Hand-over note: outdoor patrol robot

I visited a security firm that guards depots and business parks at night. They are short of guards and want a four-wheeled outdoor patrol robot that drives its rounds, watches both sides and the way ahead, and sends live pictures to the control room. They would take about 30 a year.

**Ground and route**
- Asphalt, gravel and wet grass, with ramps up to 15 degrees, at 1.5 m/s.
- When one wheel meets a 40 mm step or hole, all four must keep their grip.
- 110 mm clear under the body.
- It passes gates 800 mm wide and turns round on paths 1.5 m wide.

**Size and mass**
- It travels in a small van: at most 1.1 m long, 1.1 m high and 110 kg.
- It must sense people and obstacles all round from at least 0.8 m above the ground.

**Duty**
- 5.5 hours of patrol per charge, drawing 240 W on average. Their chargers are 48 V.
- Rain and dust to IP54.
- 10 kg of the customer's own sensors on top. Their brackets clamp into 6 mm T-slots with M5 screws.

**Safety**
- Anyone beside it can stop it by hand, and it must then hold on the ramp. It restarts only on purpose.
- With a flat battery, a guard must be able to tow it away for half an hour.

**Cost and making**
This is a middle-priced product. Good sensors are accepted, but the chassis has to earn its keep. We are a small sheet-metal and machining shop. There is no money for moulds or casting dies, and two fitters build each robot, so anything they service should come out without stripping the machine.

## Design

## What the ground asks of the wheels

I budget 80 kg for the robot, but the piece list adds up to nearly 92 kg. I therefore calculate with 102 kg including payload, or 250 N a wheel. The 15 degree ramp asks 102 × 9.81 × sin 15° × 0.21 m / 4 = 14 N m of each wheel.

Turning is harder. A steered axle at 30 degrees of lock, on a 504 mm wheelbase, needs a circle of about 2.5 m, which the 1.5 m path rules out. So the robot skid-steers and spins within 1.13 m. The tyres then scrub sideways: 250 N × 0.8 grip × 252/279 × 0.21 m = 38 N m a wheel. On very grippy asphalt, at 1.1, it is 52 N m. Turning sizes the drives.

## Keeping four tyres down

A rigid chassis hangs a wheel in the air over a 40 mm step, and that wheel neither drives nor brakes. Four sprung arms would cure this, but need four sets of pivots and springs that also resist the scrub. I let the whole rear axle rock about a lengthwise pivot instead, 5 degrees each way. Across the 558 mm track that gives 558 × sin 5° = 49 mm.

The axle sits in a tunnel folded into the hull floor. Two hollow 7075 trunnions run in sealed spherical bearings, 35 mm bore, which accept what welding leaves askew. At peak torque both rear drives together twist the axle with 160 N m. Over 227 mm between bearings that is 705 N each, or about 1 kN with the weight. An 8 mm doubler on each tunnel wall carries the housing screws. Two rubber buffers under a welded bridge end the roll.

## A drive that fits inside its axle

Motors in the hull with belts to the wheels would have to follow the rocking axle. I put each drive in line with its wheel, with motor and brake inside the axle tube. The drive reaches 101 mm in from the hull side, so two fit end to end in the 278 mm width with 76 mm left for cables.

Each drive has a frameless 48 V motor of 1.25 N m and a 40:1 planetary gearbox. Less a tenth for friction, that gives 45 N m at the wheel. The controllers limit the peak to 80 N m, under the gearbox's 90. At 1.5 m/s the wheel turns at 68 rpm and the motor at about 2,730, against 3,000 rated. A spring-applied brake of 1 N m holds 40 N m at the wheel, nearly three times what the ramp asks.

The gearbox does not carry the wheel. A 42CrMo4 spindle runs in a 6006 and a 6005 bearing, one on each side of the tyre's middle plane. A side force of 275 N at the ground loads them with 275 × 210 / 58.5 = 990 N. With the weight that is at most 1.2 kN, against a static rating of about 6.5 kN for the smaller one. The gearbox shaft floats in the spindle's spline and passes only torque. Four M5 screws hold the gearbox by friction: 4 × 7.5 kN × 0.15 × 26 mm = 117 N m, over the 80 N m peak. That clamp is why they are class 10.9 steel and not stainless.

The wheel takes a bought 4.80/4.00-8 tyre, 420 mm across. Its rim splits into a barrel and a disc, so the tyre goes on without a tyre machine.

## A hull that opens from the top

Floor, walls, doublers and bridge are laser-cut 5052, welded and then powder coated. Front and rear plates are screwed on. A frame of slotted profile with panels would need a seal round every panel; the welded tub leaves one large gasket, under the lid, and sealant under the two end plates.

The battery stands low between the axles. Above it come a deck with the power electronics and a tray with computer, router and network switch. Deck and tray are narrow enough to lift straight out.

Air enters through a vent in each side, rises behind a baffle, and leaves through a fan under a hood that opens downward.

## Seeing from 0.94 m

A spinning laser scanner covers the full circle if nothing stands beside it. Raising the hull to its height would raise the weight too. A single mast offers no broad faces for side cameras. Four posts of 20 mm profile lean inward by 16 degrees to a small top frame, with a 3 mm panel on each side. A pan-tilt dome camera sits on each flank and the scanner on top, its window centred at 940 mm. A stereo camera looks ahead from the front plate. The posts stand on two 752 mm rails whose 6 mm slots also take the customer's brackets.

## Making thirty a year

No piece needs a mould or die. Flat and folded pieces are laser-cut, and bars and profiles are sawn and drilled. Housings, tubes and rims are turned from 6061, with related seats bored in one chucking where they must run true. Grilles, baffles, fan hood and camera holder are printed in PA12. Motors, gearboxes, brakes, bearings, sensors and electrical units are bought.

## Power, stopping and towing

240 W for 5.5 hours is 1,320 Wh. A 48 V, 30 Ah lithium iron phosphate battery holds 1,440 Wh. Down the ramp a full battery can't take the energy the motors return, so a 150 W brake resistor on the deck must. The ramp returns up to 259 N × 1.5 m/s = 389 W, of which the electronics take about 170 W. What the drives lose of the rest, and so the resistor's size or a lower speed downhill, has to be worked out before release.

A stop button stands at each front corner of the lid. The two are in series, and their doubled contacts feed a safety relay that drops both contactors and the controllers' enable, and the brakes close. Only the reset button on the rear plate restarts it. For towing, a key switch opens all four brakes from a separate 32 Wh supply: 1.6 A at 24 V is 38 W, so about 45 minutes with some reserve. The brakes stay open only while the guard also squeezes a hand switch, which is kept with the key; its 2 m lead plugs into the rear plate below the key switch. Two tow eyes sit on the rear corners.

The rear drives' leads leave through the front trunnion, where they only twist by 5 degrees. Leads to the lid have slack for it to rise 300 mm, and unplug on the tray.

## Building and servicing

The hull is welded and coated first. The front tube is shimmed between the walls and its drives slide in from outside; the rear axle is built on the bench and lifted into the tunnel. Battery, deck and tray drop in, then the end plates, the finished lid with its tower and the wheels follow. A drive comes out sideways once its leads are unplugged on the deck and its wheel and six M6 screws are off.

## Check against the brief

The low sensors named under sensing and the couplings named under service are still missing from the model below. The sensors must be in it before any robot is released.

- **Size:** met. 928 mm long and 978 mm high. About 687 mm wide over the valve caps, and about 710 mm with the rear axle fully rolled, so the 800 mm gate is clear.
- **Turning on a 1.5 m path:** met for space, 1.13 m; the torque on grippy asphalt is open, see below.
- **Mass, 110 kg:** met by estimate at about 92 kg, to be weighed. My own 80 kg budget is missed.
- **Ground clearance:** met, 132 mm under the floor's screw heads.
- **40 mm step:** met, 49 mm.
- **Speed and ramp:** met for the drives, 1.5 m/s and 14 of 45 N m uphill; the speed downhill stays open until the brake resistor is sized. The brakes hold 40 N m. The tyres' grip on wet grass is to be tested.
- **All-round sensing:** met for height, 940 mm, but missed for anything low near the robot. How close to the wheels it still sees low obstacles is to be tested. The dome cameras hide the ground from the scanner for about 1 m beside the tyres, and the plate under it does so for about 1.6 m behind the robot, so low sensors at the sides and rear must stop any turn or reversing towards someone down there, yet let the robot drive straight through the 800 mm gate; their reach has to be worked out.
- **Payload and brackets:** met for the brackets, with 6.2 mm slots for M5 nuts. The rails lie beside the hull's top bars; that the 1.9 mm lid carries 98 N across to them isn't shown, and its bending at the six lid screws has to be calculated.
- **5.5 hours at 240 W:** to be tested. I estimate 170 W for sensors and electronics and 70 W for the wheels. A new battery has only 9% to spare; what cold and ageing leave must be worked out, and may call for a larger one.
- **IP54:** to be tested.
- **Stop and restart:** met in the circuit, to be proved on the first robot. A single button at the front left of the lid would ask people on the right for a reach of 0.43 m across the tyre. With a second one at the front right it is 0.26 m from either side; the front beacon sits between the two.
- **Towing:** met by calculation for the brakes, which stay open 45 minutes. The pull that a guard needs to turn the gearboxes backwards is to be tested. On the ramp up to 102 × 9.81 × sin 15° = 259 N drives the freed robot downhill, so the hand switch, in series with the key, closes the brakes when the guard lets go or its plug is pulled out.
- **Live pictures:** to be tested. Cameras cover both sides and the way ahead, and a mobile router sends the pictures.
- **Charging:** met for the voltage, through a 48 V socket in the rear plate. Whether their chargers' end voltage and plug suit it is a question to the buyer.
- **Service:** partly missed. The lid comes off by itself, but a front drive's leads need the tray out as well, and the battery needs both tray and deck out. The front drives' six leads must get couplings above the tray; where these sit, and how the leads pass the tray's window beside those already there, has to be worked out. For the battery I ask the buyer: may tray and deck come out at each change?
- **Cost:** not costed.

Weak spots: spinning on grippy asphalt asks 52 N m, above the drive's 45 N m rating and the gearbox's 50, so long spins there will heat the motors and wear the gears. This stays open: the controllers must cut spins short, after a time yet to be found, or motor and gearbox must grow. Changing the battery is a workshop job from above, if the buyer allows it. Two lid screws lie under the cameras and need an angled key. The lid's rear flange clears the screw heads by only 1.35 mm before coating.

design.py (build123d, millimetres) builds the pieces and their assembly, and ends with product, the parts list, where each made piece names the folder of its shop programs. Part 1 of 4:

FILE: design.py
"""Four-wheeled, skid-steered outdoor patrol robot. x forward, y left, z up; the origin lies on the ground amid the wheels."""

import functools
import math

from build123d import *


# ---- Stock and threads
SHEET, BEND_R, PLATE, DOUBLER = 3.04, 4, 4.76, 7.94  # 5052: the hull's sheet; the plate of deck, tray and tower top; that of the tunnel's doublers
PITCH = {3: 0.5, 4: 0.7, 5: 0.8, 6: 1, 8: 1.25, 10: 1.5}
TAP_DRILL = {3: 2.5, 4: 3.3, 5: 4.2, 6: 5, 8: 6.8}
CLEAR = {3: 3.4, 4: 4.5, 5: 5.5, 6: 6.6, 8: 9, 10: 11}
INSERT, PRINT_WALL = {3: (4, 4), 4: (5, 6)}, 2  # heat-set inserts: hole, length
BONDED_SEAL = {4: (4.5, 7, 1), 5: (5.7, 10, 1)}  # bore, outside, thickness
SINK = 2.24  # ISO 10642 head, in thread diameters
PROFILE, SLOT, SLOT_LIP, SLOT_CORE = 20, 6.2, 1.6, 7.8  # slotted profile 20 x 20, slot 6
SLOT_SHAPE = [(SLOT / 2, PROFILE / 2), (SLOT / 2, PROFILE / 2 - SLOT_LIP), (5.5, PROFILE / 2 - SLOT_LIP), (5.5, 6.6), (2.8, SLOT_CORE / 2)]
PROFILE_R, PROFILE_TAP, CAP = 1.5, 15, 3

# ---- Axles
WHEELBASE, TYRE_R = 504, 210
AXLE_X, AXLE_Z = WHEELBASE / 2, TYRE_R
AXLE_ROLL = 5  # the rear axle rocks this far each way

# ---- Hull
HULL_FRONT, HULL_REAR, HULL_Y, HULL_LOW, HULL_TOP = 429, -434, 139, 135, 579
IN_FRONT, IN_REAR, IN_Y, FLOOR_Z = HULL_FRONT - SHEET, HULL_REAR + SHEET, HULL_Y - SHEET, HULL_LOW + SHEET
TUNNEL, TUNNEL_TOP = 274, 302  # the opening for the rear axle
TUNNEL_FRONT, TUNNEL_REAR = -AXLE_X + TUNNEL / 2, -AXLE_X - TUNNEL / 2
FLOOR_LINE = [(IN_REAR, HULL_LOW), (TUNNEL_REAR, HULL_LOW), (TUNNEL_REAR, TUNNEL_TOP), (TUNNEL_FRONT, TUNNEL_TOP), (TUNNEL_FRONT, HULL_LOW), (IN_FRONT, HULL_LOW)]
BAR = 16  # square bars in the hull's corners
BAR_Y, BAR_Z = IN_Y - BAR / 2, HULL_TOP - BAR / 2
BAR_X = (IN_FRONT - BAR / 2, IN_REAR + BAR / 2)
CORNER_LOW = 146  # the corner bars start above the floor's weld
END_SCREW_Z, SIDE_SCREW_Z = (169, 259, 315, 545), (161, 251, 530)  # the highest of each lies under the lid's skirt
TOP_BAR_X = (IN_REAR + BAR, IN_FRONT - BAR)
TOP_MID = sum(TOP_BAR_X) / 2
TOP_SCREW_X = [TOP_MID + u for u in (-370, -125, 125, 370)]  # under the lid's skirt
END_BAR_SCREW_Y = (-70, 70)  # under the lid's skirt
CROSS_X, CROSS_BAR_X, DECK_Z = -79.5, 397, 323  # the two cross members that carry the deck
CROSS_HALF = IN_Y - 0.2  # they drop between the coated walls, whose free upper halves the screws draw in
CROSS_SCREWS = [(CROSS_X, DECK_Z - 10), (CROSS_X, DECK_Z - 30), (CROSS_BAR_X, DECK_Z - 10)]
VENT_AT, VENT, VENT_HOLES, VENT_OPEN, VENT_SLATS = (312, 306), (146, 40, 5), (132, 23), (120, 30), 5
BAFFLE_GAP, BAFFLE_RISE, BAFFLE_EAR = 14, 70, 6.5  # behind each vent the air must rise, and spray runs back out
STUB_AT, STUB_HOLE, STUB_LEAN = (378, 455), 8.2, 28  # stub antenna
LAMP_Y, LAMP_Z, LAMP_D, LAMP_HOLE = 100, 194, 62, 20.3
STEREO, STEREO_Z, STEREO_BASE, STEREO_SCREW_Y = (175, 30, 33), 304, 120, 30
HOLDER = (160, 28, 4)
STEREO_PORT, STEREO_PORT_Z, STEREO_PLUG = (16, 9), -7, (12, 6.5, 22)  # a slot for the USB-C plug
IMU_Y, IMU_Z = 44.5, 378
FAN_AT, FAN, FAN_DEPTH, FAN_HOLES, FAN_BORE = (-55, 455), 80, 25, 71.5, 76  # it blows out through the rear plate
HOOD_WIDTH, HOOD_DEPTH, HOOD_TOP, HOOD_LOW, HOOD_BASE = 100, 24, 48, -90, 4  # over the fan, open downward
MAT, MAT_SEAT, VENT_MAT, FAN_MAT = 3, 2, (125, 35), 87  # filter mats, squeezed at their rims
DRAIN_X, DRAIN_HOLE = (-415, 380), 12  # one in each well of the floor
ISOLATOR_AT, SOCKET_AT, RELEASE_AT, RESET_AT, TOW_AT = (70, 465), (70, 405), (22, 405), (22, 465), (22, 350)  # on the rear plate, all well inside the tyres
PANEL_HOLE, RESET_HOLE, ISOLATOR_NECK, SOCKET_NECK = 22.3, 19.2, 11, 24
EYE_SCREW_Z, EYE_BASE = END_SCREW_Z[1:3], (70, 18, 3)  # a tow eye on each rear corner bar

# ---- Lid
LID_SHEET, LID_R, LID_LOW = 1.9, 3, 509
GASKET, LID_SPACER, LID_THREAD = 3, (5.3, 8, 2), 9.5  # spacers stop the squeeze at a third; the screws end in blind holes
LID_Z = HULL_TOP + LID_SPACER[2] + LID_SHEET
LID_SIDE = [(198, LID_LOW), (186, 555), (145, LID_Z)]  # skirt, bevel, deck
LID_LINE = LID_SIDE + [(-y, z) for y, z in reversed(LID_SIDE)]
LID_FRONT, LID_REAR, LID_LEAN = 433.5, -440, 16
LID_GAP, LID_RELIEF = 0.5, 2  # laser and brake leave the lid's corner seams open
LID_SCREW_X = (-398, 26, 393)
LID_SCREWS = [(x, side * BAR_Y) for x in LID_SCREW_X for side in (-1, 1)]
BEACONS = [(375, 0, 180), (-353, 26, 20)]  # x, y, and the way that the cable nose points
BEACON_SCREWS, BEACON_D, BEACON_FOOT, BEACON_PORT, BEACON_FLUTES = 80, 66, 4, 10, 36
BEACON_GASKET, BEACON_RECESS, BEACON_BOSS = (96, 30), 2, 8  # round the port and both screws, squeezed by a third
STOPS_AT, ANTENNA_AT, ANTENNA_HOLE, WHIP_AT, WHIP_HOLE = [(377, -87), (377, 87)], (229, 0), 20.3, (-380, -52), 16.3
GROMMET_HOLE, TOWER_CABLE, CABLE_PITCH = 30, 6, 8  # cable entry under the tower

# ---- Tower
RAIL, RAIL_REAR, RAIL_Y = 752, -426, 113
RAIL_SCREW_X = (-380, -160, 60, 280)  # from below
STRIP = (700, 13)  # backing strip of the lid's sheet, sealed to its underside
JOINT, JOINT_BASE = 15, 4  # pivot joint: from its seat to its pivot, and its base
POST, POST_X, FRAME_Y = 226, 95, 42.5
POST_SPAN = POST + 2 * JOINT
LEAN = math.degrees(math.asin((RAIL_Y - FRAME_Y) / POST_SPAN))
FOOT_Z = LID_Z + PROFILE + JOINT
HEAD_Z = FOOT_Z + POST_SPAN * math.cos(math.radians(LEAN))
FRAME_Z = HEAD_Z + JOINT + PROFILE / 2
FRAME_LONG, FRAME_SHORT = 2 * POST_X + PROFILE, 2 * FRAME_Y - PROFILE
PANEL, PANEL_IN, PANEL_GAP = SHEET, 4.5, 0.8  # thickness, reach into the slots, gap beside the joints
SLOT_SQUEEZE = 0.35  # of the gaskets that hold the panels in the slots, on both faces and on the edge
PLATE_SCREW_X = 62
PLATE_Z = FRAME_Z + PROFILE / 2
LIDAR_SCREWS, LIDAR_PINS = (48, 40), 64
LIDAR_BASE, LIDAR_WINDOW, LIDAR_CAP = (84, 22), (71, 28), (80, 24)
DOME_UP = 128  # the camera's place up the panel from the lower pivots
DOME_SCREWS, DOME_PORT = 120, 24
DOME_BODY, DOME_BEZEL, BUBBLE_R, BUBBLE_Z = 68, 84, 61, 98
LIDAR_PORT_Z, LIDAR_PORT = 800, 18  # in the rear panel, wide enough for the lead's plugs

# ---- Drive; z runs outward from the hull's outer face
FLANGE_D, FLANGE_T, FLANGE_PCD = 116, 8, 102
TUBE_D, TUBE_BORE, TUBE_SEAT, TUBE_SEAT_L, TUBE_FLANGE, TUBE_RAMP, TUBE_PORT = 94, 86, 88, 20, 18, 28, 36
TUBE_SHIM = 0.61  # at each end of the front tube; thinner or thicker shims suit the welded hull
TRUNNION_FLAT, TRUNNION_FLAT_L, TRUNNION_WALL, TRUNNION_HOLES, TRUNNION_FLANGE, BUFFER_FLAT = 52, 228, 14, (50, 30), 8, 50.5  # on the rear tube
GEAR_FACE, GEAR_FLANGE, GEAR_PCD, GEAR_PILOT, GEAR_RATIO = 68, 8, 52, 40, 40  # planetary gearbox, size 60
SPLINES, SPLINE_ROOT, SPLINE_TIP, SPLINE_W, SPLINED = 6, 13, 16, 3.5, 32  # its shaft: ISO 14, 6 x 13 x 16
SPLINE_PLAY, SPLINE_ROOM = 0.15, 0.3  # on the flanks and on both diameters: the greased shaft floats in the spindle and carries only torque
CASE_END, CASE_RECESS, CASE_PILOT, CASE_PCD, HOUSING_FLANGE = 80, 77, 66, 77, 7
RING_GROOVE = (42.8, -12, -10)  # radius, from, to; O-ring 85 x 1.5
BEARING_BORE, BEARING_D, BEARING_W, BEARING_Z = 30, 55, 13, 146  # ball bearing 6006, held both ways in the housing
INBOARD_BORE, INBOARD_D, INBOARD_W, INBOARD_Z = 25, 47, 12, 88  # ball bearing 6005, free to slide in the housing
SEAL_BORE, SEAL_D, SEAL_W, SEAL_Z = 35, 62, 7, 163
SHOULDER_Z, INBOARD_END, HOUSING_END = BEARING_Z + BEARING_W, INBOARD_Z + INBOARD_W, SEAL_Z + SEAL_W + 1
OUTER_GROOVE = (29, SHOULDER_Z, SHOULDER_Z + 2.15)  # DIN 472, 55 x 2
NUT_PITCH, NUT_D, NUT_W = 1.5, 38, 7  # lock nut KM 5: it clamps both inner rings and the spacer against the spindle's shoulder
WHEEL_FACE, HUB_PILOT, HUB_PCD, DOWEL, DOWEL_ANGLE = 183, 63, 50, 6, 270  # hole pattern of ISO 9409-1-50-7-M6
SPINDLE_END, SPINDLE_BORE, SPINDLE_FLANGE, SPINDLE_PILOT = 75, 20, 10, HUB_PILOT - 0.08
SPINDLE_STEP, SPINDLE_NECK = INBOARD_END + 4.5, WHEEL_FACE - SPINDLE_FLANGE
THREAD_RELIEF = (INBOARD_BORE / 2 - 1.15, INBOARD_Z - 2, INBOARD_Z + 0.65)
RELIEFS = [(d / 2 - 0.3, z - 2, z) for d, z in ((INBOARD_BORE, SPINDLE_STEP), (BEARING_BORE, SHOULDER_Z), (SEAL_BORE, SPINDLE_NECK))]  # run-outs for the grinding wheel
MOTOR_PILOT, MOTOR_PCD, MOTOR_STEP, MOTOR_END, SHIELD_END, SHIELD_PCD = 50, 70, -22, -48, -57, 77
STATOR_D, STATOR_BORE, STACK, STACK_Z, ROTOR_BORE = 70, 51, 18, -19.5, 40  # frameless motor 70 x 18
MOTOR_BEARINGS, MOTOR_BEARING_Z = ((12, 28, 8), (10, 26, 8)), (-10, -54.5)  # ball bearings 6001 and 6000
ROTOR_COLLAR = STACK_Z + 5
LEAD_R, LEAD_HOLE = 31.8, 11  # the motor's plug passes it
BRAKE_D, BRAKE_L, BRAKE_PCD, ENCODER_PCD, ENCODER_L = 56, 29, 48, 38, 15
SHAFT_KEYS = [(3, 10, 12, 5, 1.8), (2, 8, -64, 4, 1.2)]  # width, length, middle, shaft radius, depth; DIN 6885
FIT, BOND, SHRINK = 0.015, 0.012, 0.045  # on the radius: a pilot's clearance, the gap for a bearing's retaining compound, the stator's shrink fit
# Half sections of the turned pieces: (radius, z), and a chamfer where a third number stands
CASE_SHAPE = [(41, -18, 0.5), (TUBE_SEAT / 2 - 0.025, -18, 0.8), (TUBE_SEAT / 2 - 0.025, 0), (FLANGE_D / 2, 0, 0.5), (FLANGE_D / 2, FLANGE_T, 0.5), (44, FLANGE_T), (44, CASE_END, 0.5),
              (CASE_PILOT / 2, CASE_END, 0.5), (CASE_PILOT / 2, CASE_RECESS), (GEAR_PILOT / 2, CASE_RECESS), (GEAR_PILOT / 2, GEAR_FACE, 0.5), (33, GEAR_FACE), (33, 56), (41, 56)]
HOUSING_SHAPE = [(INBOARD_D / 2, CASE_END - 2.5, 0.8), (CASE_PILOT / 2 - FIT, CASE_END - 2.5, 0.5), (CASE_PILOT / 2 - FIT, CASE_END), (44, CASE_END, 0.5), (44, CASE_END + HOUSING_FLANGE, 0.5),
                 (28, CASE_END + HOUSING_FLANGE), (28, BEARING_Z - 16), (33.5, BEARING_Z - 2), (33.5, HOUSING_END, 0.5), (SEAL_D / 2, HOUSING_END, 0.8), (SEAL_D / 2, SEAL_Z),
                 (BEARING_D / 2, SEAL_Z, 0.8), (BEARING_D / 2, BEARING_Z), (24.5, BEARING_Z), (24.5, INBOARD_END + 4), (INBOARD_D / 2, INBOARD_END + 2)]
SPACER_SHAPE = [(INBOARD_BORE / 2 + 0.1, INBOARD_END, 0.3), (15.5, INBOARD_END), (15.5, INBOARD_END + 0.5), (17.5, INBOARD_END + 2.5), (17.5, BEARING_Z, 0.3), (BEARING_BORE / 2 + 0.1, BEARING_Z, 0.3),
                (BEARING_BORE / 2 + 0.1, SPINDLE_STEP - 1), (INBOARD_BORE / 2 + 0.1, SPINDLE_STEP - 1)]
SPINDLE_SHAPE = [(INBOARD_BORE / 2, SPINDLE_END, 1.2), (INBOARD_BORE / 2, SPINDLE_STEP), (14.5, SPINDLE_STEP, 0.5), (14.5, BEARING_Z - 2.5), (BEARING_BORE / 2, BEARING_Z - 2), (BEARING_BORE / 2, SHOULDER_Z),
                 (SEAL_BORE / 2, SHOULDER_Z, 0.8), (SEAL_BORE / 2, SPINDLE_NECK), (SPINDLE_PILOT / 2, SPINDLE_NECK, 0.5), (SPINDLE_PILOT / 2, WHEEL_FACE, 0.8), (SPINDLE_BORE / 2, WHEEL_FACE),
                 (SPINDLE_BORE / 2, SPINDLE_END + SPLINED), ((SPLINE_ROOT + SPLINE_ROOM) / 2, SPINDLE_END + SPLINED), ((SPLINE_ROOT + SPLINE_ROOM) / 2, SPINDLE_END, 0.5)]
MOTOR_SHAPE = [(STATOR_D / 2 + 0.025, MOTOR_END, 0.5), (42, MOTOR_END, 0.5), (42, MOTOR_STEP, 0.5), (40, MOTOR_STEP), (40, 0, 0.5), (MOTOR_PILOT / 2 - FIT, 0), (MOTOR_PILOT / 2 - FIT, 2.5, 0.5), (11.5, 2.5),
               (11.5, MOTOR_BEARING_Z[0] + 8), (14 + BOND, MOTOR_BEARING_Z[0] + 8), (14 + BOND, -13, 0.5), (33.8, -13), (33.8, STACK_Z),
               (STATOR_D / 2 - SHRINK, STACK_Z), (STATOR_D / 2 - SHRINK, STACK_Z - STACK - 1), (STATOR_D / 2 + 0.025, STACK_Z - STACK - 2)]
SHIELD_SHAPE = [(10.5, SHIELD_END), (42, SHIELD_END, 0.5), (42, MOTOR_END, 0.5), (STATOR_D / 2, MOTOR_END), (STATOR_D / 2, MOTOR_END + 2, 0.5), (13 + BOND, MOTOR_END + 2, 0.5),
                (13 + BOND, MOTOR_BEARING_Z[1] - 0.3), (10.5, MOTOR_BEARING_Z[1] - 0.3)]
SHAFT_SHAPE = [(0, -96), (4, -96, 0.5), (4, -55.5), (5, -55.5, 0.4), (5, MOTOR_BEARING_Z[1] + 8), (7, MOTOR_BEARING_Z[1] + 8), (7, STACK_Z - STACK - 2), (ROTOR_BORE / 2 - 0.025, STACK_Z - STACK - 2, 0.8),
               (ROTOR_BORE / 2 - 0.025, STACK_Z + 2), (22, STACK_Z + 2), (22, ROTOR_COLLAR), (8, ROTOR_COLLAR), (8, MOTOR_BEARING_Z[0]), (6, MOTOR_BEARING_Z[0]), (6, 0, 0.4), (5, 0), (5, 20, 0.5), (0, 20)]

# ---- Pivot of the rear axle; z runs from the axle's middle along the pivot
PIVOT_D, PIVOT_BALL, PIVOT_OUTSIDE, BALL_W, RACE_W = 35, 47, 55, 25, 20  # spherical plain bearing GE 35: it takes up what bending and welding leave askew
PIVOT_BORE, PIVOT_SEAT, PIVOT_PCD, PIVOT_FLANGE, RACE_SEAT = 26, 66, 80, 94, PIVOT_OUTSIDE - 0.03  # the outer ring is pressed in, as light alloy asks
PIVOT_WALL, PIVOT_END, PIVOT_BACK = TUNNEL / 2 + SHEET, 126, 147
PIVOT_Z = PIVOT_END - BALL_W / 2
SHIM, PIVOT_PLAY = (35, 45, 1), 0.15  # DIN 988; thinner or thicker shims set the play to the welded tunnel
SHIM_Z = PIVOT_END - BALL_W - PIVOT_PLAY - SHIM[2]
PIVOT_GROOVE = (15.85, PIVOT_Z - 2.65, PIVOT_Z)  # O-ring 31 x 2, in the bearing's bore: with the bearing's own seals it keeps the tunnel's spray out of the hull
TRUNNION_SHAPE = [(PIVOT_BORE / 2, TRUNNION_FLAT - 4, 1), (TUBE_PORT / 2 - FIT, TRUNNION_FLAT - 4, 0.5), (TUBE_PORT / 2 - FIT, TRUNNION_FLAT), (36, TRUNNION_FLAT, 0.5),
                  (36, TRUNNION_FLAT + TRUNNION_FLANGE, 0.5), (21.5, TRUNNION_FLAT + TRUNNION_FLANGE), (21.5, SHIM_Z, 0.5), (PIVOT_D / 2 - 0.03, SHIM_Z), (PIVOT_D / 2 - 0.03, PIVOT_END, 1),
                  (PIVOT_BORE / 2, PIVOT_END, 1)]
PIVOT_SHAPE = [(RACE_SEAT / 2, PIVOT_Z - RACE_W / 2, 0.8), (PIVOT_SEAT / 2 - 0.15, PIVOT_Z - RACE_W / 2, 0.8), (PIVOT_SEAT / 2 - 0.15, PIVOT_WALL), (PIVOT_FLANGE / 2, PIVOT_WALL, 0.5),
               (PIVOT_FLANGE / 2, PIVOT_BACK, 0.5), (25, PIVOT_BACK, 0.5), (25, PIVOT_Z + RACE_W / 2), (RACE_SEAT / 2, PIVOT_Z + RACE_W / 2)]
DOUBLER_W, DOUBLER_Z = 120, (HULL_LOW + 8, TUNNEL_TOP - 5)  # from bend to bend, so that the axle's thrust goes into floor and roof
BRIDGE_W = 70  # across the roof, over both buffers
BUFFER_D, BUFFER_H, BUFFER_THREAD = 50, 30, 10  # they meet the tube at the end of the roll; the axle's whole load squeezes one by 3 mm, and metal stays clear up to 14 mm
BUFFER_Y = (TUNNEL_TOP - BUFFER_H - AXLE_Z - BUFFER_FLAT / math.cos(math.radians(AXLE_ROLL))) / math.tan(math.radians(AXLE_ROLL)) - BUFFER_D / 2

# ---- Wheel, in the drive's coordinates; rim 3.00-8, tyre 4.80/4.00-8
BEAD, RIM_WIDTH, RIM_LIP, DISC_D, DISC_T, DISC_PCD = 202, 76, 17, 222, 5, 192
RIM_OUT = WHEEL_FACE - DISC_T
RIM_IN, TYRE_MID = RIM_OUT - RIM_WIDTH, RIM_OUT - RIM_WIDTH / 2
HUB_D, HUB_T, BOSS_D, BOSS_T, PLATE_PCD, HUB_RECESS = 153, 8, 104, 5, 129, 1
VALVE_R, VALVE_ANGLE, VALVE_LEAN, VALVE_TIP = 81, -32, 20, 203  # valve TR87, with one bend of 70 degrees; its radius where it passes the hub plate's edge
VALVE_Z, VALVE_SLOT, VALVE_HOLE, VALVE_HOLE_R = 156, 12, 17, 85.5  # it slides into an open slot in the barrel, and swings on the empty tube while disc and hub plate go on
BARREL_SHAPE = [(BEAD / 2 - 4, RIM_IN - DISC_T, 0.5), (DISC_D / 2, RIM_IN - DISC_T, 1), (DISC_D / 2, RIM_IN, 1.5), (BEAD / 2, RIM_IN), (BEAD / 2, RIM_OUT, 0.8), (89, RIM_OUT, 0.5),
                (89, RIM_OUT - RIM_LIP), (BEAD / 2 - 4, RIM_OUT - RIM_LIP)]
DISC_SHAPE = [(BOSS_D / 2, RIM_OUT - 7, 0.5), (89 - 0.04, RIM_OUT - 7, 0.8), (89 - 0.04, RIM_OUT), (DISC_D / 2, RIM_OUT, 1.5), (DISC_D / 2, WHEEL_FACE, 0.8), (BOSS_D / 2, WHEEL_FACE, 0.5)]
HUB_SHAPE = [(0, WHEEL_FACE), (HUB_PILOT / 2, WHEEL_FACE), (HUB_PILOT / 2, WHEEL_FACE - 5, 0.5), (BOSS_D / 2 - 0.03, WHEEL_FACE - 5, 0.8), (BOSS_D / 2 - 0.03, WHEEL_FACE), (HUB_D / 2, WHEEL_FACE, 0.5),
             (HUB_D / 2, WHEEL_FACE + HUB_T, 1), (BOSS_D / 2, WHEEL_FACE + HUB_T), (BOSS_D / 2, WHEEL_FACE + HUB_T + BOSS_T, 1), (0, WHEEL_FACE + HUB_T + BOSS_T)]
HUB_ANGLES = [DOWEL_ANGLE + 45 * k for k in range(1, 8)]
TYRE_WIDTH, CROWN_R, LUGS = 122, 194, 15  # lugs a side
LUG_ROWS = [(-7, 23.5, 209.6, 5), (2, 21, TYRE_R, 7), (24, 13.5, 208, 7.5), (44, 5.5, 204, 8), (59, 1, 198, 8.5)]  # across, degrees ahead, radius, half width
WHEELS = ["front right", "front left", "rear right", "rear left"]
HUB_TURNS, RIM_TURNS, TYRE_TURNS = (0, 0, 22, 22), (0, 0, -68, -68), (82, 82, 73, 73)

# ---- Battery, deck and tray
BATTERY, BATTERY_X, BATTERY_Z = (242, 184, 170), 79, FLOOR_Z + SHEET
BATTERY_TOP, BATTERY_PLUG, BATTERY_PLUG_X = BATTERY_Z + BATTERY[2], (20, 52, 34), -23  # the plug goes in through a window in the deck
PAD, PAD_ROOM, PAD_L, PAD_Y = 6, 4, 50, 60  # foam under each strap, squeezed by a third
STRAP_X, STRAP, STRAP_Z = (20, 138), (25, 213, 6), BATTERY_TOP + PAD_ROOM
STRAP_POST, STRAP_THREAD = 12, 12  # the posts stay in the hull, and the straps come off from above
STRAP_SCREW_Y = BATTERY[1] / 2 + 1 + STRAP_POST / 2
STRAP_SCREWS = [(x, side * STRAP_SCREW_Y) for x in STRAP_X for side in (-1, 1)]
CRADLE_END = BATTERY[0] / 2 + SHEET + 1.5
CRADLE_LINE = [(-CRADLE_END, 30), (-CRADLE_END, 0), (CRADLE_END, 0), (CRADLE_END, 30)]
# The tray lifts out between the top bars; then deck, straps and battery lift out between the tray's rails
DECK_X, DECK_Y, DECK_STEP, DECK_NOSE, DECK_TOP = (-380, CROSS_BAR_X + 10), 116, 40, 104, DECK_Z + PLATE
DECK_NOTCH = (399, 36)  # it clears the inertial sensor on the way out
DECK_SCREWS = [(x, y) for x in (CROSS_X, CROSS_BAR_X) for y in (-90, 90)]
DECK_POSTS = [(-368, y) for y in (-104, 104)]
WINDOW, WINDOW_R, EDGING = (60, 130), 8, 1.2
DECK_WINDOWS = [(-36, 0), (350, 0)]
TRAY_X, TRAY_Y, TRAY_WINDOW_AT, TRAY_RAIL, TRAY_SCREW_Z = (55, 402), 118, (358, 0), (28, 10), 476
TRAY_LOW = TRAY_SCREW_Z + TRAY_RAIL[1] / 2
TRAY_Z = TRAY_LOW + PLATE
TRAY_SCREWS = [(75, 3), (137, 3), (285, 3), (333, 5), (388, 5)]  # through the walls into the rails: x, thread
TRAY_THREAD, TRAY_BOLT_X, TRAY_BOLT_Y = {3: 6.5, 5: 10.5}, (65, 392), 112.5
# Bought units: their places, the size of the case, and their screw holes about its middle
UNITS = {
    "controller": ([(-140, 0), (262, 0)], (85, 110, 28), [(x, y) for x in (-32, 32) for y in (-62, 62)]),
    "contactor": ([(-310, 62), (-230, 62)], (40, 40, 58), [(0, -27), (0, 27)]),
    "fuse": ([(-140, 96)], (70, 26, 24), [(-42, 0), (42, 0)]),
    "branch fuses": ([(-270, 62)], (26, 70, 24), [(0, -42), (0, 42)]),
    "minus bar": ([(-140, -96)], (70, 26, 18), [(-42, 0), (42, 0)]),
    "converter 24": ([(-318, -45)], (70, 84, 32), [(0, -49), (0, 49)]),
    "converter 12": ([(-234, -45)], (70, 84, 32), [(0, -49), (0, 49)]),
    "precharge": ([(-197, 50)], (20, 50, 24), [(0, -32), (0, 32)]),
    "charge diode": ([(-355, 55)], (26, 44, 16), [(0, -29), (0, 29)]),
    "relay": ([(110, 78)], (100, 44, 70), [(-57, 0), (57, 0)]),
    "backup": ([(115, 27)], (110, 40, 64), [(-62, 0), (62, 0)]),
    "release relay": ([(18, 0), (200, 0)], (28, 60, 44), [(0, -37), (0, 37)]),
    "brake resistor": ([(250, 87)], (100, 30, 24), [(-61, 0), (61, 0)]),  # the deck is its heat sink
    "lid plugs": ([(108, 0)], (70, 20, 30), [(-42, 0), (42, 0)]),
    "switch": ([(108, -58)], (70, 90, 28), [(-42, 0), (42, 0)]),
    "router": ([(108, 58)], (70, 90, 32), [(-42, 0), (42, 0)]),
    "computer": ([(240, 0)], (150, 190, 45), [(x, y) for x in (-55, 55) for y in (-102, 102)]),
}
ON_TRAY, EAR = ("lid plugs", "switch", "router", "computer"), 3
BOARD, BOARD_AT, BOARD_HOLES, BOARD_POST = (110, 76, 1.6), (110, -40), (100, 66), 10
BOARD_PLUGS = {"supply": (-36, 30), "relay": (-15, 30), "bus": (6, 30), "fan": (-36, -30), "rear beacon": (-18, -30), "front beacon": (0, -30), "left lamp": (18, -30), "right lamp": (36, -30)}

UP, DOWN = (Align.CENTER, Align.CENTER, Align.MIN), (Align.CENTER, Align.CENTER, Align.MAX)


# ---- Helpers
def polar(radius, angle):
    return radius * math.cos(math.radians(angle)), radius * math.sin(math.radians(angle))


def circle_of(diameter, count, start=0):
    return [polar(diameter / 2, start + 360 * k / count) for k in range(count)]


def corners_of(length, width):
    return [(x * length / 2, y * width / 2) for x in (-1, 1) for y in (-1, 1)]


def at(points, z):
    return [Pos(x, y, z) for x, y in points]


def chamfered(shape):
    """The points of a half section, with its chamfers cut."""
    points = []
    for k, corner in enumerate(shape):
        here = Vector(*corner[:2])
        ends = [Vector(*shape[(k + way) % len(shape)][:2]) for way in (-1, 1)]
        cut = [here + (end - here).normalized() * corner[2] for end in ends] if len(corner) > 2 else [here]
        points += [(p.X, p.Y) for p in cut]
    return points


def half_section(shape):
    with BuildSketch(Plane.XZ) as section:
        with BuildLine():
            Polyline(*chamfered(shape), close=True)
        make_face()
    return section.sketch


def groove_section(radius, low, high, open_to):
    return half_section([(radius, low), (open_to, low), (open_to, high), (radius, high)])


def folded(line, thickness, radius, plane):
    """The section of a sheet that lies left of the line, bent with this inside radius at each corner."""
    points = [Vector(*p) for p in line]
    lefts = [Vector(0, 0, 1).cross(b - a).normalized() for a, b in zip(points, points[1:])]
    mitres = [lefts[0], *((a + b) / (1 + a.dot(b)) for a, b in zip(lefts, lefts[1:])), lefts[-1]]
    others = [p + m * thickness for p, m in zip(points, mitres)]
    with BuildSketch(plane) as section:
        with BuildLine():
            Polyline(*points, *reversed(others), close=True)
        make_face()
        for k in range(1, len(points) - 1):
            inner, outer = (others[k], points[k]) if lefts[k - 1].cross(lefts[k]).Z > 0 else (points[k], others[k])
            fillet(section.vertices().sort_by_distance(inner)[0], radius)
            fillet(section.vertices().sort_by_distance(outer)[0], radius + thickness)
    return section.sketch


def drill_depth(d, depth):
    """How deep the tap drill's full diameter goes for a blind thread."""
    return depth + 2.5 * PITCH[d]


@functools.cache
def tapped(d, depth):
    """A blind tapped hole from z = 0 downward."""
    with BuildPart(mode=Mode.PRIVATE) as hole:
        Cylinder(d / 2, depth, align=DOWN)
        Cylinder(TAP_DRILL[d] / 2, drill_depth(d, depth), align=DOWN)
    return hole.part


def profile_outline(cells=1):
    """The outline of slotted profile 20 x 20, or 20 x 40 with two cells along y, counter-clockwise."""
    half, reach = PROFILE / 2, (cells - 1) * PROFILE / 2
    slot = SLOT_SHAPE + [(-x, y) for x, y in reversed(SLOT_SHAPE)]
    points = []
    for turn, shifts in ((0, [reach]), (90, sorted({reach, -reach}, reverse=True)), (180, [-reach]), (270, sorted({reach, -reach}))):
        for shift in shifts:
            points += [Vector(*p).rotate(Axis.Z, turn) + (0, shift) for p in slot]
        points.append(Vector(-half, half).rotate(Axis.Z, turn) + (0, shifts[-1]))
    return [(round(p.X, 3), round(p.Y, 3)) for p in points]


PROFILE_VOID = [(8.2, 2.6), (7, 2.6), (3, 6.2), (-3, 6.2), (-7, 2.6), (-8.2, 2.6), (-8.2, -2.6), (-7, -2.6), (-3, -6.2), (3, -6.2), (7, -2.6), (8.2, -2.6)]


def profile_bores(cells):
    return [(0, (k - (cells - 1) / 2) * PROFILE) for k in range(cells)]


def profile_section(cells=1):
    with BuildSketch() as section:
        Polygon(*profile_outline(cells), align=None)
        fillet([v for v in section.vertices() if abs(v.X) + abs(v.Y) > (cells + 1) * PROFILE / 2 - 0.1], PROFILE_R)
        with Locations(*profile_bores(cells)):
            Circle(TAP_DRILL[5] / 2, mode=Mode.SUBTRACT)
        if cells == 2:
            Polygon(*PROFILE_VOID, align=None, mode=Mode.SUBTRACT)
    return section.sketch


def tapped_profile(length, cells=1):
    """A length of profile along z from 0, with M5 in both ends of each bore."""
    with BuildPart() as bar:
        extrude(profile_section(cells), length)
        with Locations(*at(profile_bores(cells), 0), *at(profile_bores(cells), length)):
            Cylinder(2.5, 2 * PROFILE_TAP, mode=Mode.SUBTRACT)
    return bar.part


# ---- Hull. The walls and end plates lie flat: their x is the robot's x or y, their y the robot's z
VENT_SCREWS = [(VENT_AT[0] + x, VENT_AT[1] + z) for x, z in corners_of(*VENT_HOLES)]


def wall_holes():
    """Cut holes of a side wall: x, z, diameter."""
    bars = [(x, z) for x in BAR_X for z in SIDE_SCREW_Z] + [(x, BAR_Z) for x in TOP_SCREW_X] + CROSS_SCREWS
    drive = [(AXLE_X + x, AXLE_Z + z, CLEAR[6]) for x, z in circle_of(FLANGE_PCD, 6)] + [(AXLE_X, AXLE_Z, TUBE_SEAT + 1.2)]
    return [(x, z, CLEAR[5]) for x, z in bars] + [(x, TRAY_SCREW_Z, CLEAR[d]) for x, d in TRAY_SCREWS] + [(x, z, CLEAR[3]) for x, z in VENT_SCREWS] + drive + [(*STUB_AT, STUB_HOLE)]


def cut_holes(holes):
    """The faces of round holes: x, y, diameter."""
    for x, y, d in holes:
        yield Pos(x, y) * Face(Wire.make_circle(d / 2))


def side_wall_outline():
    with BuildSketch() as outline:
        Polygon(*FLOOR_LINE, (IN_FRONT, HULL_TOP), (IN_REAR, HULL_TOP), align=None)
        fillet([v for v in outline.vertices() if abs(v.Y - TUNNEL_TOP) < 1], BEND_R)
        add(list(cut_holes(wall_holes())), mode=Mode.SUBTRACT)
        with Locations(VENT_AT):
            RectangleRounded(*VENT_OPEN, 4, mode=Mode.SUBTRACT)
    return outline.sketch


def make_side_wall():
    with BuildPart() as wall:
        extrude(side_wall_outline(), SHEET)
    return wall.part


PIVOT_SCREWS = circle_of(PIVOT_PCD, 4, 45)
BUFFERS = [(-AXLE_X, side * BUFFER_Y) for side in (-1, 1)]
ROOF_HOLES = [(x, y, CLEAR[10]) for x, y in BUFFERS] + [(x, y, CLEAR[5]) for x, y in DECK_POSTS]
WELL_HOLES = [(x, y, CLEAR[5]) for x, y in STRAP_SCREWS] + [(x, 0, DRAIN_HOLE) for x in DRAIN_X]


def make_floor():
    with BuildPart() as floor:
        extrude(folded(FLOOR_LINE, SHEET, BEND_R, Plane.XZ), IN_Y, both=True)
        with BuildSketch(Plane.YZ.shift_origin((0, 0, AXLE_Z)).offset(-AXLE_X)):
            Circle(PIVOT_SEAT / 2)
            with Locations(*PIVOT_SCREWS):
                Circle(CLEAR[6] / 2)
        extrude(amount=PIVOT_WALL + 1, both=True, mode=Mode.SUBTRACT)
        for x, y, d in ROOF_HOLES + WELL_HOLES:
            with Locations((x, y, TUNNEL_TOP)):
                Hole(d / 2)
    return floor.part


def doubler_outline():
    """About the pivot."""
    with BuildSketch() as outline:
        with Locations((0, sum(DOUBLER_Z) / 2 - AXLE_Z)):
            RectangleRounded(DOUBLER_W, DOUBLER_Z[1] - DOUBLER_Z[0], 5)
        Circle(PIVOT_SEAT / 2 + 0.5, mode=Mode.SUBTRACT)
    return outline.sketch


def make_pivot_doubler():
    with BuildPart() as doubler:
        extrude(doubler_outline(), DOUBLER)
        with Locations(*PIVOT_SCREWS):
            Hole(3)
    return doubler.part


def bridge_outline():
    with BuildSketch() as outline:
        RectangleRounded(BRIDGE_W, 2 * IN_Y, 5)
        with Locations((0, -BUFFER_Y), (0, BUFFER_Y)):
            Circle(CLEAR[10] / 2, mode=Mode.SUBTRACT)
    return outline.sketch


def make_buffer_bridge():
    with BuildPart() as bridge:
        extrude(bridge_outline(), DOUBLER)
    return bridge.part


def end_plate_outline(holes):
    screws = [(side * BAR_Y, z) for side in (-1, 1) for z in END_SCREW_Z] + [(y, BAR_Z) for y in END_BAR_SCREW_Y]
    with BuildSketch() as outline:
        with Locations((0, (HULL_LOW + HULL_TOP) / 2)):
            RectangleRounded(2 * HULL_Y, HULL_TOP - HULL_LOW, 1)
        add(list(cut_holes([(y, z, CLEAR[5]) for y, z in screws] + holes)), mode=Mode.SUBTRACT)
    return outline.sketch


def front_plate_outline():
    pairs = [(LAMP_Y, LAMP_Z, LAMP_HOLE), (STEREO_SCREW_Y, STEREO_Z, CLEAR[3]), (IMU_Y, IMU_Z, CLEAR[3])]
    with BuildSketch() as outline:
        add(end_plate_outline([(side * y, z, d) for y, z, d in pairs for side in (-1, 1)]))
        with Locations((0, STEREO_Z + STEREO_PORT_Z)):
            RectangleRounded(*STEREO_PORT, 3, mode=Mode.SUBTRACT)
    return outline.sketch


def make_front_plate():
    with BuildPart() as plate:
        extrude(front_plate_outline(), SHEET)
    return plate.part


FAN_SCREWS = corners_of(FAN_HOLES, FAN_HOLES)


def rear_plate_outline():
    screws = [(FAN_AT[0] + y, FAN_AT[1] + z, CLEAR[4]) for y, z in FAN_SCREWS]
    return end_plate_outline([(*FAN_AT, FAN_BORE), *[(*place, PANEL_HOLE) for place in (ISOLATOR_AT, SOCKET_AT, RELEASE_AT, TOW_AT)], (*RESET_AT, RESET_HOLE), *screws])


def make_rear_plate():
    with BuildPart() as plate:
        extrude(rear_plate_outline(), SHEET)
    return plate.part


def square_bar(low, high, along_x, along_y):
    """A bar along z with M5 holes right through it."""
    with BuildPart(mode=Mode.PRIVATE) as bar:
        with Locations((0, 0, low)):
            Box(BAR, BAR, high - low, align=UP)
        with Locations(*[Location((0, 0, z), (0, 90, 0)) for z in along_x], *[Location((0, 0, z), (90, 0, 0)) for z in along_y]):
            Cylinder(2.5, BAR, mode=Mode.SUBTRACT)
    return bar.part


CORNER_BAR = (CORNER_LOW, HULL_TOP, END_SCREW_Z, SIDE_SCREW_Z)
TOP_BAR = (TOP_BAR_X[0] + 0.3, TOP_BAR_X[1] - 0.3, (), TOP_SCREW_X)
END_BAR = (-IN_Y + BAR + 0.3, IN_Y - BAR - 0.3, END_BAR_SCREW_Y, ())


def make_corner_bar():
    return square_bar(*CORNER_BAR)


def make_top_bar():
    with BuildPart() as bar:
        add(square_bar(*TOP_BAR))
        with Locations(*[Location((BAR / 2, 0, z), (0, 90, 0)) for z in LID_SCREW_X]):
            add(tapped(5, LID_THREAD), mode=Mode.SUBTRACT)
    return bar.part


def make_end_bar():
    return square_bar(*END_BAR)


def make_cross_member():
    return tapped_profile(2 * CROSS_HALF, 2)


def make_cross_bar():
    return tapped_profile(2 * CROSS_HALF)


def slats(width, count, height):
    """The passages between slats that slope down and outward."""
    step = width / count
    with BuildSketch(Plane.YZ) as gaps:
        with GridLocations(step, 0, count, 1):
            Polygon((-step / 2 + 2.9, 0), (step / 2, 0), (step / 2 - 2.4, height), (-step / 2 + 0.5, height), align=None)
    return gaps.sketch


def make_vent_grille():
    with BuildPart() as grille:
        with BuildSketch():
            RectangleRounded(*VENT[:2], 2)
            with Locations(*corners_of(*VENT_HOLES)):
                Circle(CLEAR[3] / 2, mode=Mode.SUBTRACT)
        extrude(amount=VENT[2])
        chamfer(grille.faces().sort_by(Axis.Z)[-1].outer_wire().edges(), 0.8)
        extrude(slats(VENT_OPEN[1], VENT_SLATS, VENT[2]), VENT_OPEN[0] / 2, both=True, mode=Mode.SUBTRACT)
        extrude(vent_mat_outline(0.5), MAT_SEAT, mode=Mode.SUBTRACT)
    return grille.part


def vent_mat_outline(play=0):
    with BuildSketch() as outline:
        RectangleRounded(VENT_MAT[0] + play, VENT_MAT[1] + play, 3)
    return outline.sketch


def make_vent_filter():
    with BuildPart() as mat:
        extrude(vent_mat_outline(), MAT)
    return mat.part


def make_vent_baffle():
    """A pocket, open at the top, whose floor falls toward the vent; z = 0 on the wall's inner face."""
    sill = -VENT_OPEN[1] / 2
    with BuildPart() as baffle:
        with Locations((0, (BAFFLE_RISE + sill - PRINT_WALL) / 2)):
            Box(VENT_OPEN[0] + 2 * PRINT_WALL, BAFFLE_RISE - sill + PRINT_WALL, BAFFLE_GAP + PRINT_WALL, align=UP)
        with BuildSketch():
            RectangleRounded(VENT[0], VENT_OPEN[1] + 2 * PRINT_WALL, 2)
            with Locations(*corners_of(*VENT_HOLES)):
                Circle(INSERT[3][0] / 2, mode=Mode.SUBTRACT)
        extrude(amount=BAFFLE_EAR)
        with BuildSketch(Plane.YZ):
            Polygon((sill, 0), (BAFFLE_RISE, 0), (BAFFLE_RISE, BAFFLE_GAP), (sill + 3, BAFFLE_GAP), align=None)
        extrude(amount=VENT_OPEN[0] / 2, both=True, mode=Mode.SUBTRACT)
    return baffle.part


def fan_mat_outline(play=0):
    with BuildSketch() as outline:
        Circle((FAN_MAT + play) / 2)
    return outline.sketch


def make_fan_filter():
    with BuildPart() as mat:
        extrude(fan_mat_outline(), MAT)
    return mat.part


def hood_section(inset):
    """Seen from the side: up, and out from the rear plate."""
    top, depth = HOOD_TOP - inset, HOOD_DEPTH - inset
    with BuildSketch(Plane.YZ) as section:
        Polygon((HOOD_LOW, 0), (top, 0), (top, depth - 10), (top - 10, depth), (HOOD_LOW, depth), align=None)
    return section.sketch


def make_fan_hood():
    with BuildPart() as hood:
        extrude(hood_section(0), HOOD_WIDTH / 2, both=True)
        extrude(hood_section(PRINT_WALL), HOOD_WIDTH / 2 - PRINT_WALL, both=True, mode=Mode.SUBTRACT)
        with BuildSketch() as guard:
            Rectangle(HOOD_WIDTH, 2 * HOOD_TOP)
            for k in range(-4, 5):
                with Locations((8 * k, 0)):
                    Rectangle(6, 2 * math.sqrt((FAN_BORE / 2) ** 2 - (8 * k) ** 2) - 4, mode=Mode.SUBTRACT)
        extrude(guard.sketch, HOOD_BASE)
        with Locations(*FAN_SCREWS):
            Cylinder(INSERT[4][0], 10, align=UP)
            Cylinder(INSERT[4][0] / 2, 10, align=UP, mode=Mode.SUBTRACT)
        extrude(fan_mat_outline(0.5), MAT_SEAT, mode=Mode.SUBTRACT)
    return hood.part


def make_camera_holder():
    with BuildPart() as holder:
        with BuildSketch():
            RectangleRounded(*HOLDER[:2], 6)
            with Locations(*circle_of(2 * STEREO_SCREW_Y, 2)):
                Circle(CLEAR[3] / 2, mode=Mode.SUBTRACT)
            with Locations((0, STEREO_PORT_Z)):
                RectangleRounded(*STEREO_PORT, 3, mode=Mode.SUBTRACT)
        extrude(amount=HOLDER[2])
    return holder.part


# ---- Lid
BEACON_BOLTS = [(x + u, y + v) for x, y, turn in BEACONS for u, v in circle_of(BEACON_SCREWS, 2, turn + 90)]
RAIL_SCREWS = [(x, side * RAIL_Y) for side in (-1, 1) for x in RAIL_SCREW_X]
LID_HOLES = ([(x, y, CLEAR[5]) for x, y in LID_SCREWS + RAIL_SCREWS] + [(x, y, CLEAR[4]) for x, y in BEACON_BOLTS] + [(x, y, BEACON_PORT) for x, y, _ in BEACONS]
             + [(x, y, PANEL_HOLE) for x, y in STOPS_AT] + [(*ANTENNA_AT, ANTENNA_HOLE), (*WHIP_AT, WHIP_HOLE), (0, 0, GROMMET_HOLE)])
LID_ENDS = [(1, LID_FRONT, LID_LEAN), (-1, LID_REAR, 0)]  # way, x of the top edge, lean


def setback(angle):
    """From the outer corner of a bend in the lid to where the bend starts."""
    return (LID_R + LID_SHEET) * math.tan(math.radians(angle / 2))


LID_FLAT_Y = LID_SIDE[2][0] - setback(math.degrees(math.atan2(LID_Z - LID_SIDE[1][1], LID_SIDE[1][0] - LID_SIDE[2][0])))


def lid_end_outline(lean):
    """An end flange of the lid, below its bend: across, and down its slope from the top edge."""
    slope, start = math.cos(math.radians(lean)), setback(90 - lean)
    with BuildSketch() as outline:
        Polygon(*[(y, (LID_Z - z) / slope) for y, z in reversed(LID_LINE)], align=None)
        fillet([v for v in outline.vertices() if 1 < v.Y < 50], LID_R + LID_SHEET)
        Rectangle(500, 2 * start, mode=Mode.SUBTRACT)
    return outline.sketch


def lid_side_end(way, x, lean, z):
    """Where the side flanges stop short of an end flange, at the height z."""
    return x + way * ((LID_Z - z) * math.tan(math.radians(lean)) - LID_SHEET / math.cos(math.radians(lean)) - LID_GAP)


def make_lid():
    with BuildPart() as lid:
        extrude(folded(LID_LINE, LID_SHEET, LID_R, Plane.YZ), 500, both=True)
        with BuildSketch(Plane.XZ):
            front, rear = ([(lid_side_end(*end, z), z) for z in (LID_LOW - 2, LID_Z + 2)] for end in LID_ENDS)
            Polygon(*front, *reversed(rear), align=None)
        extrude(amount=250, both=True, mode=Mode.INTERSECT)
        for way, x, lean in LID_ENDS:
            start, neck = x - way * setback(90 - lean), LID_FLAT_Y - LID_RELIEF
            with Locations((start + way * 9, 0, LID_Z)):
                Box(20, 2 * LID_FLAT_Y, 10, mode=Mode.SUBTRACT)
            down = Vector(way * math.sin(math.radians(lean)), 0, -math.cos(math.radians(lean)))
            foot = Vector(x, 0, LID_Z) + down * (setback(90 - lean) + 1)
            bend = [(foot.X, foot.Z), (x, LID_Z), (start - way * 2, LID_Z)]
            extrude(folded(bend[::way], LID_SHEET, LID_R, Plane.XZ), neck, both=True)
            extrude(Plane((x, 0, LID_Z), (0, way, 0), Vector(0, way, 0).cross(down)) * lid_end_outline(lean), LID_SHEET, dir=Vector(0, way, 0).cross(down))
        with BuildSketch(Plane.XY.offset(LID_Z)):
            add(list(cut_holes(LID_HOLES)))
        extrude(amount=-LID_SHEET, mode=Mode.SUBTRACT)
    return lid.part


def gasket_outline():
    with BuildSketch() as outline:
        with Locations((TOP_MID, 0)):
            RectangleRounded(HULL_FRONT - HULL_REAR - 1, 2 * HULL_Y - 1, 3)
            RectangleRounded(TOP_BAR_X[1] - TOP_BAR_X[0], 2 * (IN_Y - BAR), 1, mode=Mode.SUBTRACT)
        with Locations(*LID_SCREWS):
            Circle(LID_SPACER[1] / 2, mode=Mode.SUBTRACT)
    return outline.sketch


def make_lid_gasket():
    with BuildPart() as gasket:
        extrude(gasket_outline(), GASKET)
    return gasket.part


def beacon_gasket_outline(play=0, port=True):
    with BuildSketch() as outline:
        SlotOverall(BEACON_GASKET[0] + play, BEACON_GASKET[1] + play, rotation=90)
        with Locations(*circle_of(BEACON_SCREWS, 2, 90)):
            Circle((BEACON_BOSS - play) / 2, mode=Mode.SUBTRACT)
        if port:
            Circle(BEACON_PORT / 2 + 3, mode=Mode.SUBTRACT)
    return outline.sketch


def make_beacon_gasket():
    with BuildPart() as gasket:
        extrude(beacon_gasket_outline(), GASKET)
    return gasket.part


def strip_outline():
    with BuildSketch() as outline:
        with Locations((sum(RAIL_SCREW_X) / len(RAIL_SCREW_X), 0)):
            RectangleRounded(*STRIP, 2)
        with Locations(*[(x, 0) for x in RAIL_SCREW_X]):
            Circle(CLEAR[5] / 2, mode=Mode.SUBTRACT)
    return outline.sketch


def make_backing_strip():
    with BuildPart() as strip:
        extrude(strip_outline(), LID_SHEET)
    return strip.part


# ---- Tower
def make_rail():
    with BuildPart() as rail:
        extrude(profile_section(), RAIL)
    return rail.part


def make_post():
    return tapped_profile(POST)


def make_frame_end():
    return tapped_profile(FRAME_SHORT)


FRAME_SEAT = 10  # counterbore down to the slot's floor


def make_frame_side():
    with BuildPart() as side:
        extrude(profile_section(), FRAME_LONG / 2, both=True)
        with Locations(*[Location((PROFILE / 2, 0, z), (0, 90, 0)) for z in (-POST_X, POST_X)]):
            CounterBoreHole(CLEAR[5] / 2, FRAME_SEAT / 2, (PROFILE - SLOT_CORE) / 2)
    return side.part


DOME_BOLTS = circle_of(DOME_SCREWS, 4, 45)

def side_panel_outline():
    """Along the robot, and up the slope from the lower pivots; its tongues stand on the lower forks."""
    between = 2 * POST_X - PROFILE
    with BuildSketch() as outline:
        with Locations((0, POST_SPAN / 2)):
            Rectangle(between - 2 * PANEL_GAP, POST_SPAN + 2 * JOINT - 2)
        with Locations((0, (POST_SPAN - PANEL_GAP) / 2)):
            Rectangle(between + 2 * PANEL_IN, POST - PANEL_GAP)
        add(list(cut_holes([(0, DOME_UP, DOME_PORT)] + [(x, DOME_UP + y, CLEAR[4]) for x, y in DOME_BOLTS])), mode=Mode.SUBTRACT)
    return outline.sketch


def make_side_panel():
    with BuildPart() as panel:
        extrude(side_panel_outline(), PANEL)
    return panel.part


def beside_post(inward, up):
    """y and z of a point that lies so far inside a post's middle line, and so far up it from the lower pivot."""
    (a, b), (c, d) = polar(up, 90 + LEAN), polar(inward, 180 + LEAN)
    return RAIL_Y + a + c, FOOT_Z + b + d


def end_panel_outline(port):
    clear, tongue = PROFILE / 2 + PANEL_GAP, PROFILE / 2 - PANEL_IN
    low, high, top = JOINT + PANEL_GAP, JOINT + POST - PANEL_GAP, HEAD_Z + JOINT - PANEL_GAP
    foot = RAIL_Y - clear
    edge = [(foot, LID_Z + PANEL_GAP), (foot, FOOT_Z - 1.5), beside_post(clear, low), beside_post(tongue, low), beside_post(tongue, high), beside_post(clear, high), (FRAME_Y - 15, top)]
    with BuildSketch() as outline:
        Polygon(*edge, *[(-y, z) for y, z in reversed(edge)], align=None)
        if port:
            with Locations((0, LIDAR_PORT_Z)):
                Circle(LIDAR_PORT / 2, mode=Mode.SUBTRACT)
    return outline.sketch


def make_front_panel():
    with BuildPart() as panel:
        extrude(end_panel_outline(False), PANEL)
    return panel.part


def make_rear_panel():
    with BuildPart() as panel:
        extrude(end_panel_outline(True), PANEL)
    return panel.part


PLATE_SCREWS = corners_of(2 * PLATE_SCREW_X, 2 * FRAME_Y)
PLATE_PINS, PIN_HOLE = circle_of(LIDAR_PINS, 2), 3.3


def top_plate_outline():
    with BuildSketch() as outline:
        RectangleRounded(FRAME_LONG, 2 * FRAME_Y + PROFILE, 2)
    return outline.sketch


def make_top_plate():
    with BuildPart() as plate:
        extrude(top_plate_outline(), PLATE)
        with Locations(*at(PLATE_SCREWS, PLATE)):
            CounterSinkHole(CLEAR[5] / 2, SINK * 5 / 2, counter_sink_angle=90)
        with Locations(*corners_of(*LIDAR_SCREWS)):
            Hole(CLEAR[4] / 2)
        with Locations(*PLATE_PINS):
            Hole(PIN_HOLE / 2)
    return plate.part


# ---- Axles
def tube_shape(half, waisted):
    seat = [(TUBE_BORE / 2, half - TUBE_SEAT_L), (TUBE_SEAT / 2, half - TUBE_SEAT_L), (TUBE_SEAT / 2, half, 0.8)]
    end = [(FLANGE_D / 2, half, 0.5)] + [(FLANGE_D / 2, half - TUBE_FLANGE), (TUBE_D / 2, half - TUBE_FLANGE - TUBE_RAMP)] * waisted
    upper = end[::-1] + seat[::-1]
    return [(r, -z, *c) for r, z, *c in reversed(upper)] + upper


FRONT_TUBE_HALF = IN_Y - TUBE_SHIM
FRONT_TUBE_SHAPE, REAR_TUBE_SHAPE = tube_shape(FRONT_TUBE_HALF, True), tube_shape(HULL_Y, False)
TUBE_THREAD, TRUNNION_SCREWS = 14, corners_of(*TRUNNION_HOLES)


def tube_threads(half):
    return [Rot(turn, 0, 0) * p for turn in (0, 180) for p in at(circle_of(FLANGE_PCD, 6), half)]


def make_front_axle_tube():
    with BuildPart() as tube:
        revolve(half_section(FRONT_TUBE_SHAPE), Axis.Z)
        with Locations(*tube_threads(FRONT_TUBE_HALF)):
            add(tapped(6, TUBE_THREAD), mode=Mode.SUBTRACT)
        Cylinder(TUBE_PORT / 2, TUBE_D, rotation=(0, 90, 0), align=UP, mode=Mode.SUBTRACT)
    return tube.part


def tube_shim_outline():
    with BuildSketch() as outline:
        Circle(FLANGE_D / 2)
        add(list(cut_holes([(0, 0, TUBE_SEAT + 1.2)] + [(x, y, CLEAR[6]) for x, y in circle_of(FLANGE_PCD, 6)])), mode=Mode.SUBTRACT)
    return outline.sketch


def make_tube_shim():
    with BuildPart() as shim:
        extrude(tube_shim_outline(), TUBE_SHIM)
    return shim.part


def make_rear_axle_tube():
    with BuildPart() as tube:
        revolve(half_section(REAR_TUBE_SHAPE), Axis.Z)
        with Locations(*tube_threads(HULL_Y)):
            add(tapped(6, TUBE_THREAD), mode=Mode.SUBTRACT)
        with Locations(*[Rot(turn, 0, 0) * Pos(0, 0, BUFFER_FLAT) for turn in (90, -90)]):
            Box(FLANGE_D, 2 * HULL_Y, 10, align=UP, mode=Mode.SUBTRACT)
        with Locations(*[Rot(0, turn, 0) * Pos(0, 0, TRUNNION_FLAT) for turn in (90, -90)]):
            Box(TRUNNION_FLAT_L, FLANGE_D, 10, align=UP, mode=Mode.SUBTRACT)
            Cylinder(TUBE_PORT / 2, 20, align=DOWN, mode=Mode.SUBTRACT)
            with Locations(*TRUNNION_SCREWS):
                Cylinder(3, 20, align=DOWN, mode=Mode.SUBTRACT)
    return tube.part


def make_trunnion():
    with BuildPart() as trunnion:
        revolve(half_section(TRUNNION_SHAPE), Axis.Z)
        revolve(groove_section(*PIVOT_GROOVE, PIVOT_D / 2 + 1), Axis.Z, mode=Mode.SUBTRACT)
        with Locations(*at(TRUNNION_SCREWS, TRUNNION_FLAT)):
            Cylinder(CLEAR[6] / 2, TRUNNION_FLANGE, align=UP, mode=Mode.SUBTRACT)
    return trunnion.part


def make_pivot_housing():
    with BuildPart() as housing:
        revolve(half_section(PIVOT_SHAPE), Axis.Z)
        with Locations(*at(PIVOT_SCREWS, PIVOT_WALL)):
            Hole(CLEAR[6] / 2)
    return housing.part


# ---- Drive
FLANGE_SCREWS, CASE_SCREWS, GEAR_SCREWS = circle_of(FLANGE_PCD, 6), circle_of(CASE_PCD, 6, 30), circle_of(GEAR_PCD, 4, 45)
MOTOR_SCREWS, SHIELD_SCREWS, BRAKE_SCREWS = circle_of(MOTOR_PCD, 4, 45), circle_of(SHIELD_PCD, 4, 45), circle_of(BRAKE_PCD, 3)
CASE_THREAD, MOTOR_THREAD, SHIELD_THREAD = 11, 9.5, 8.5


def make_drive_housing():
    with BuildPart() as case:
        revolve(half_section(CASE_SHAPE), Axis.Z)
        revolve(groove_section(*RING_GROOVE, 45), Axis.Z, mode=Mode.SUBTRACT)
        with Locations(*FLANGE_SCREWS):
            Hole(CLEAR[6] / 2)
        with Locations(*at(CASE_SCREWS, CASE_END)):
            add(tapped(5, CASE_THREAD), mode=Mode.SUBTRACT)
        with Locations(*at(GEAR_SCREWS, CASE_RECESS)):
            CounterSinkHole(CLEAR[5] / 2, SINK * 5 / 2, 10, 90)
    return case.part


def make_bearing_housing():
    with BuildPart() as housing:
        revolve(half_section(HOUSING_SHAPE), Axis.Z)
        revolve(groove_section(*OUTER_GROOVE, BEARING_D / 2 - 0.5), Axis.Z, mode=Mode.SUBTRACT)
        with Locations(*at(CASE_SCREWS, CASE_END)):
            Hole(CLEAR[5] / 2)
    return housing.part


def make_bearing_spacer():
    with BuildPart() as spacer:
        revolve(half_section(SPACER_SHAPE), Axis.Z)
    return spacer.part


HUB_SCREWS, DOWEL_AT = [polar(HUB_PCD / 2, a) for a in HUB_ANGLES], polar(HUB_PCD / 2, DOWEL_ANGLE)
DOWEL_SEAT, DOWEL_IN = DOWEL - 0.02, 8.5  # a blind seat, so that the dowel can't creep toward the seal


def spline_section(play=0, room=0):
    with BuildSketch() as section:
        with PolarLocations(0, SPLINES // 2, angular_range=180):
            Rectangle(2 * SPLINE_TIP, SPLINE_W + play)
        Circle((SPLINE_TIP + room) / 2, mode=Mode.INTERSECT)
        Circle((SPLINE_ROOT + room) / 2)
    return section.sketch


def make_spindle():
    with BuildPart() as spindle:
        revolve(half_section(SPINDLE_SHAPE), Axis.Z)
        for groove in (THREAD_RELIEF, *RELIEFS):
            revolve(groove_section(*groove, groove[0] + 1.5), Axis.Z, mode=Mode.SUBTRACT)
        with Locations(*at(HUB_SCREWS, WHEEL_FACE)):
            Hole(3)
        with Locations((*DOWEL_AT, WHEEL_FACE)):
            Cylinder(DOWEL_SEAT / 2, DOWEL_IN - 0.5, align=DOWN, mode=Mode.SUBTRACT)
            Cylinder(DOWEL / 2 - 0.1, DOWEL_IN, align=DOWN, mode=Mode.SUBTRACT)
        extrude(Pos(0, 0, SPINDLE_END) * spline_section(SPLINE_PLAY, SPLINE_ROOM), SPLINED, mode=Mode.SUBTRACT)
    return spindle.part


def make_motor_housing():
    with BuildPart() as housing:
        revolve(half_section(MOTOR_SHAPE), Axis.Z)
        with Locations(*MOTOR_SCREWS):
            add(tapped(4, MOTOR_THREAD), mode=Mode.SUBTRACT)
        with Locations(*[p * Rot(180, 0, 0) for p in at(SHIELD_SCREWS, MOTOR_END)]):
            add(tapped(3, SHIELD_THREAD), mode=Mode.SUBTRACT)
    return housing.part


def make_end_shield():
    with BuildPart() as shield:
        revolve(half_section(SHIELD_SHAPE), Axis.Z)
        with Locations(*at(SHIELD_SCREWS, MOTOR_END)):
            Hole(CLEAR[3] / 2)
        with Locations(*at(BRAKE_SCREWS, MOTOR_END)):
            Hole(1.5)
        with Locations((-LEAD_R, 0, MOTOR_END)):
            Hole(LEAD_HOLE / 2)
    return shield.part


def key_place(width, length, middle, radius, depth):
    """The floor of a keyway on a shaft's +x side; the key's length runs along the shaft."""
    return Plane((radius - depth, 0, middle), (0, 0, 1), (1, 0, 0))
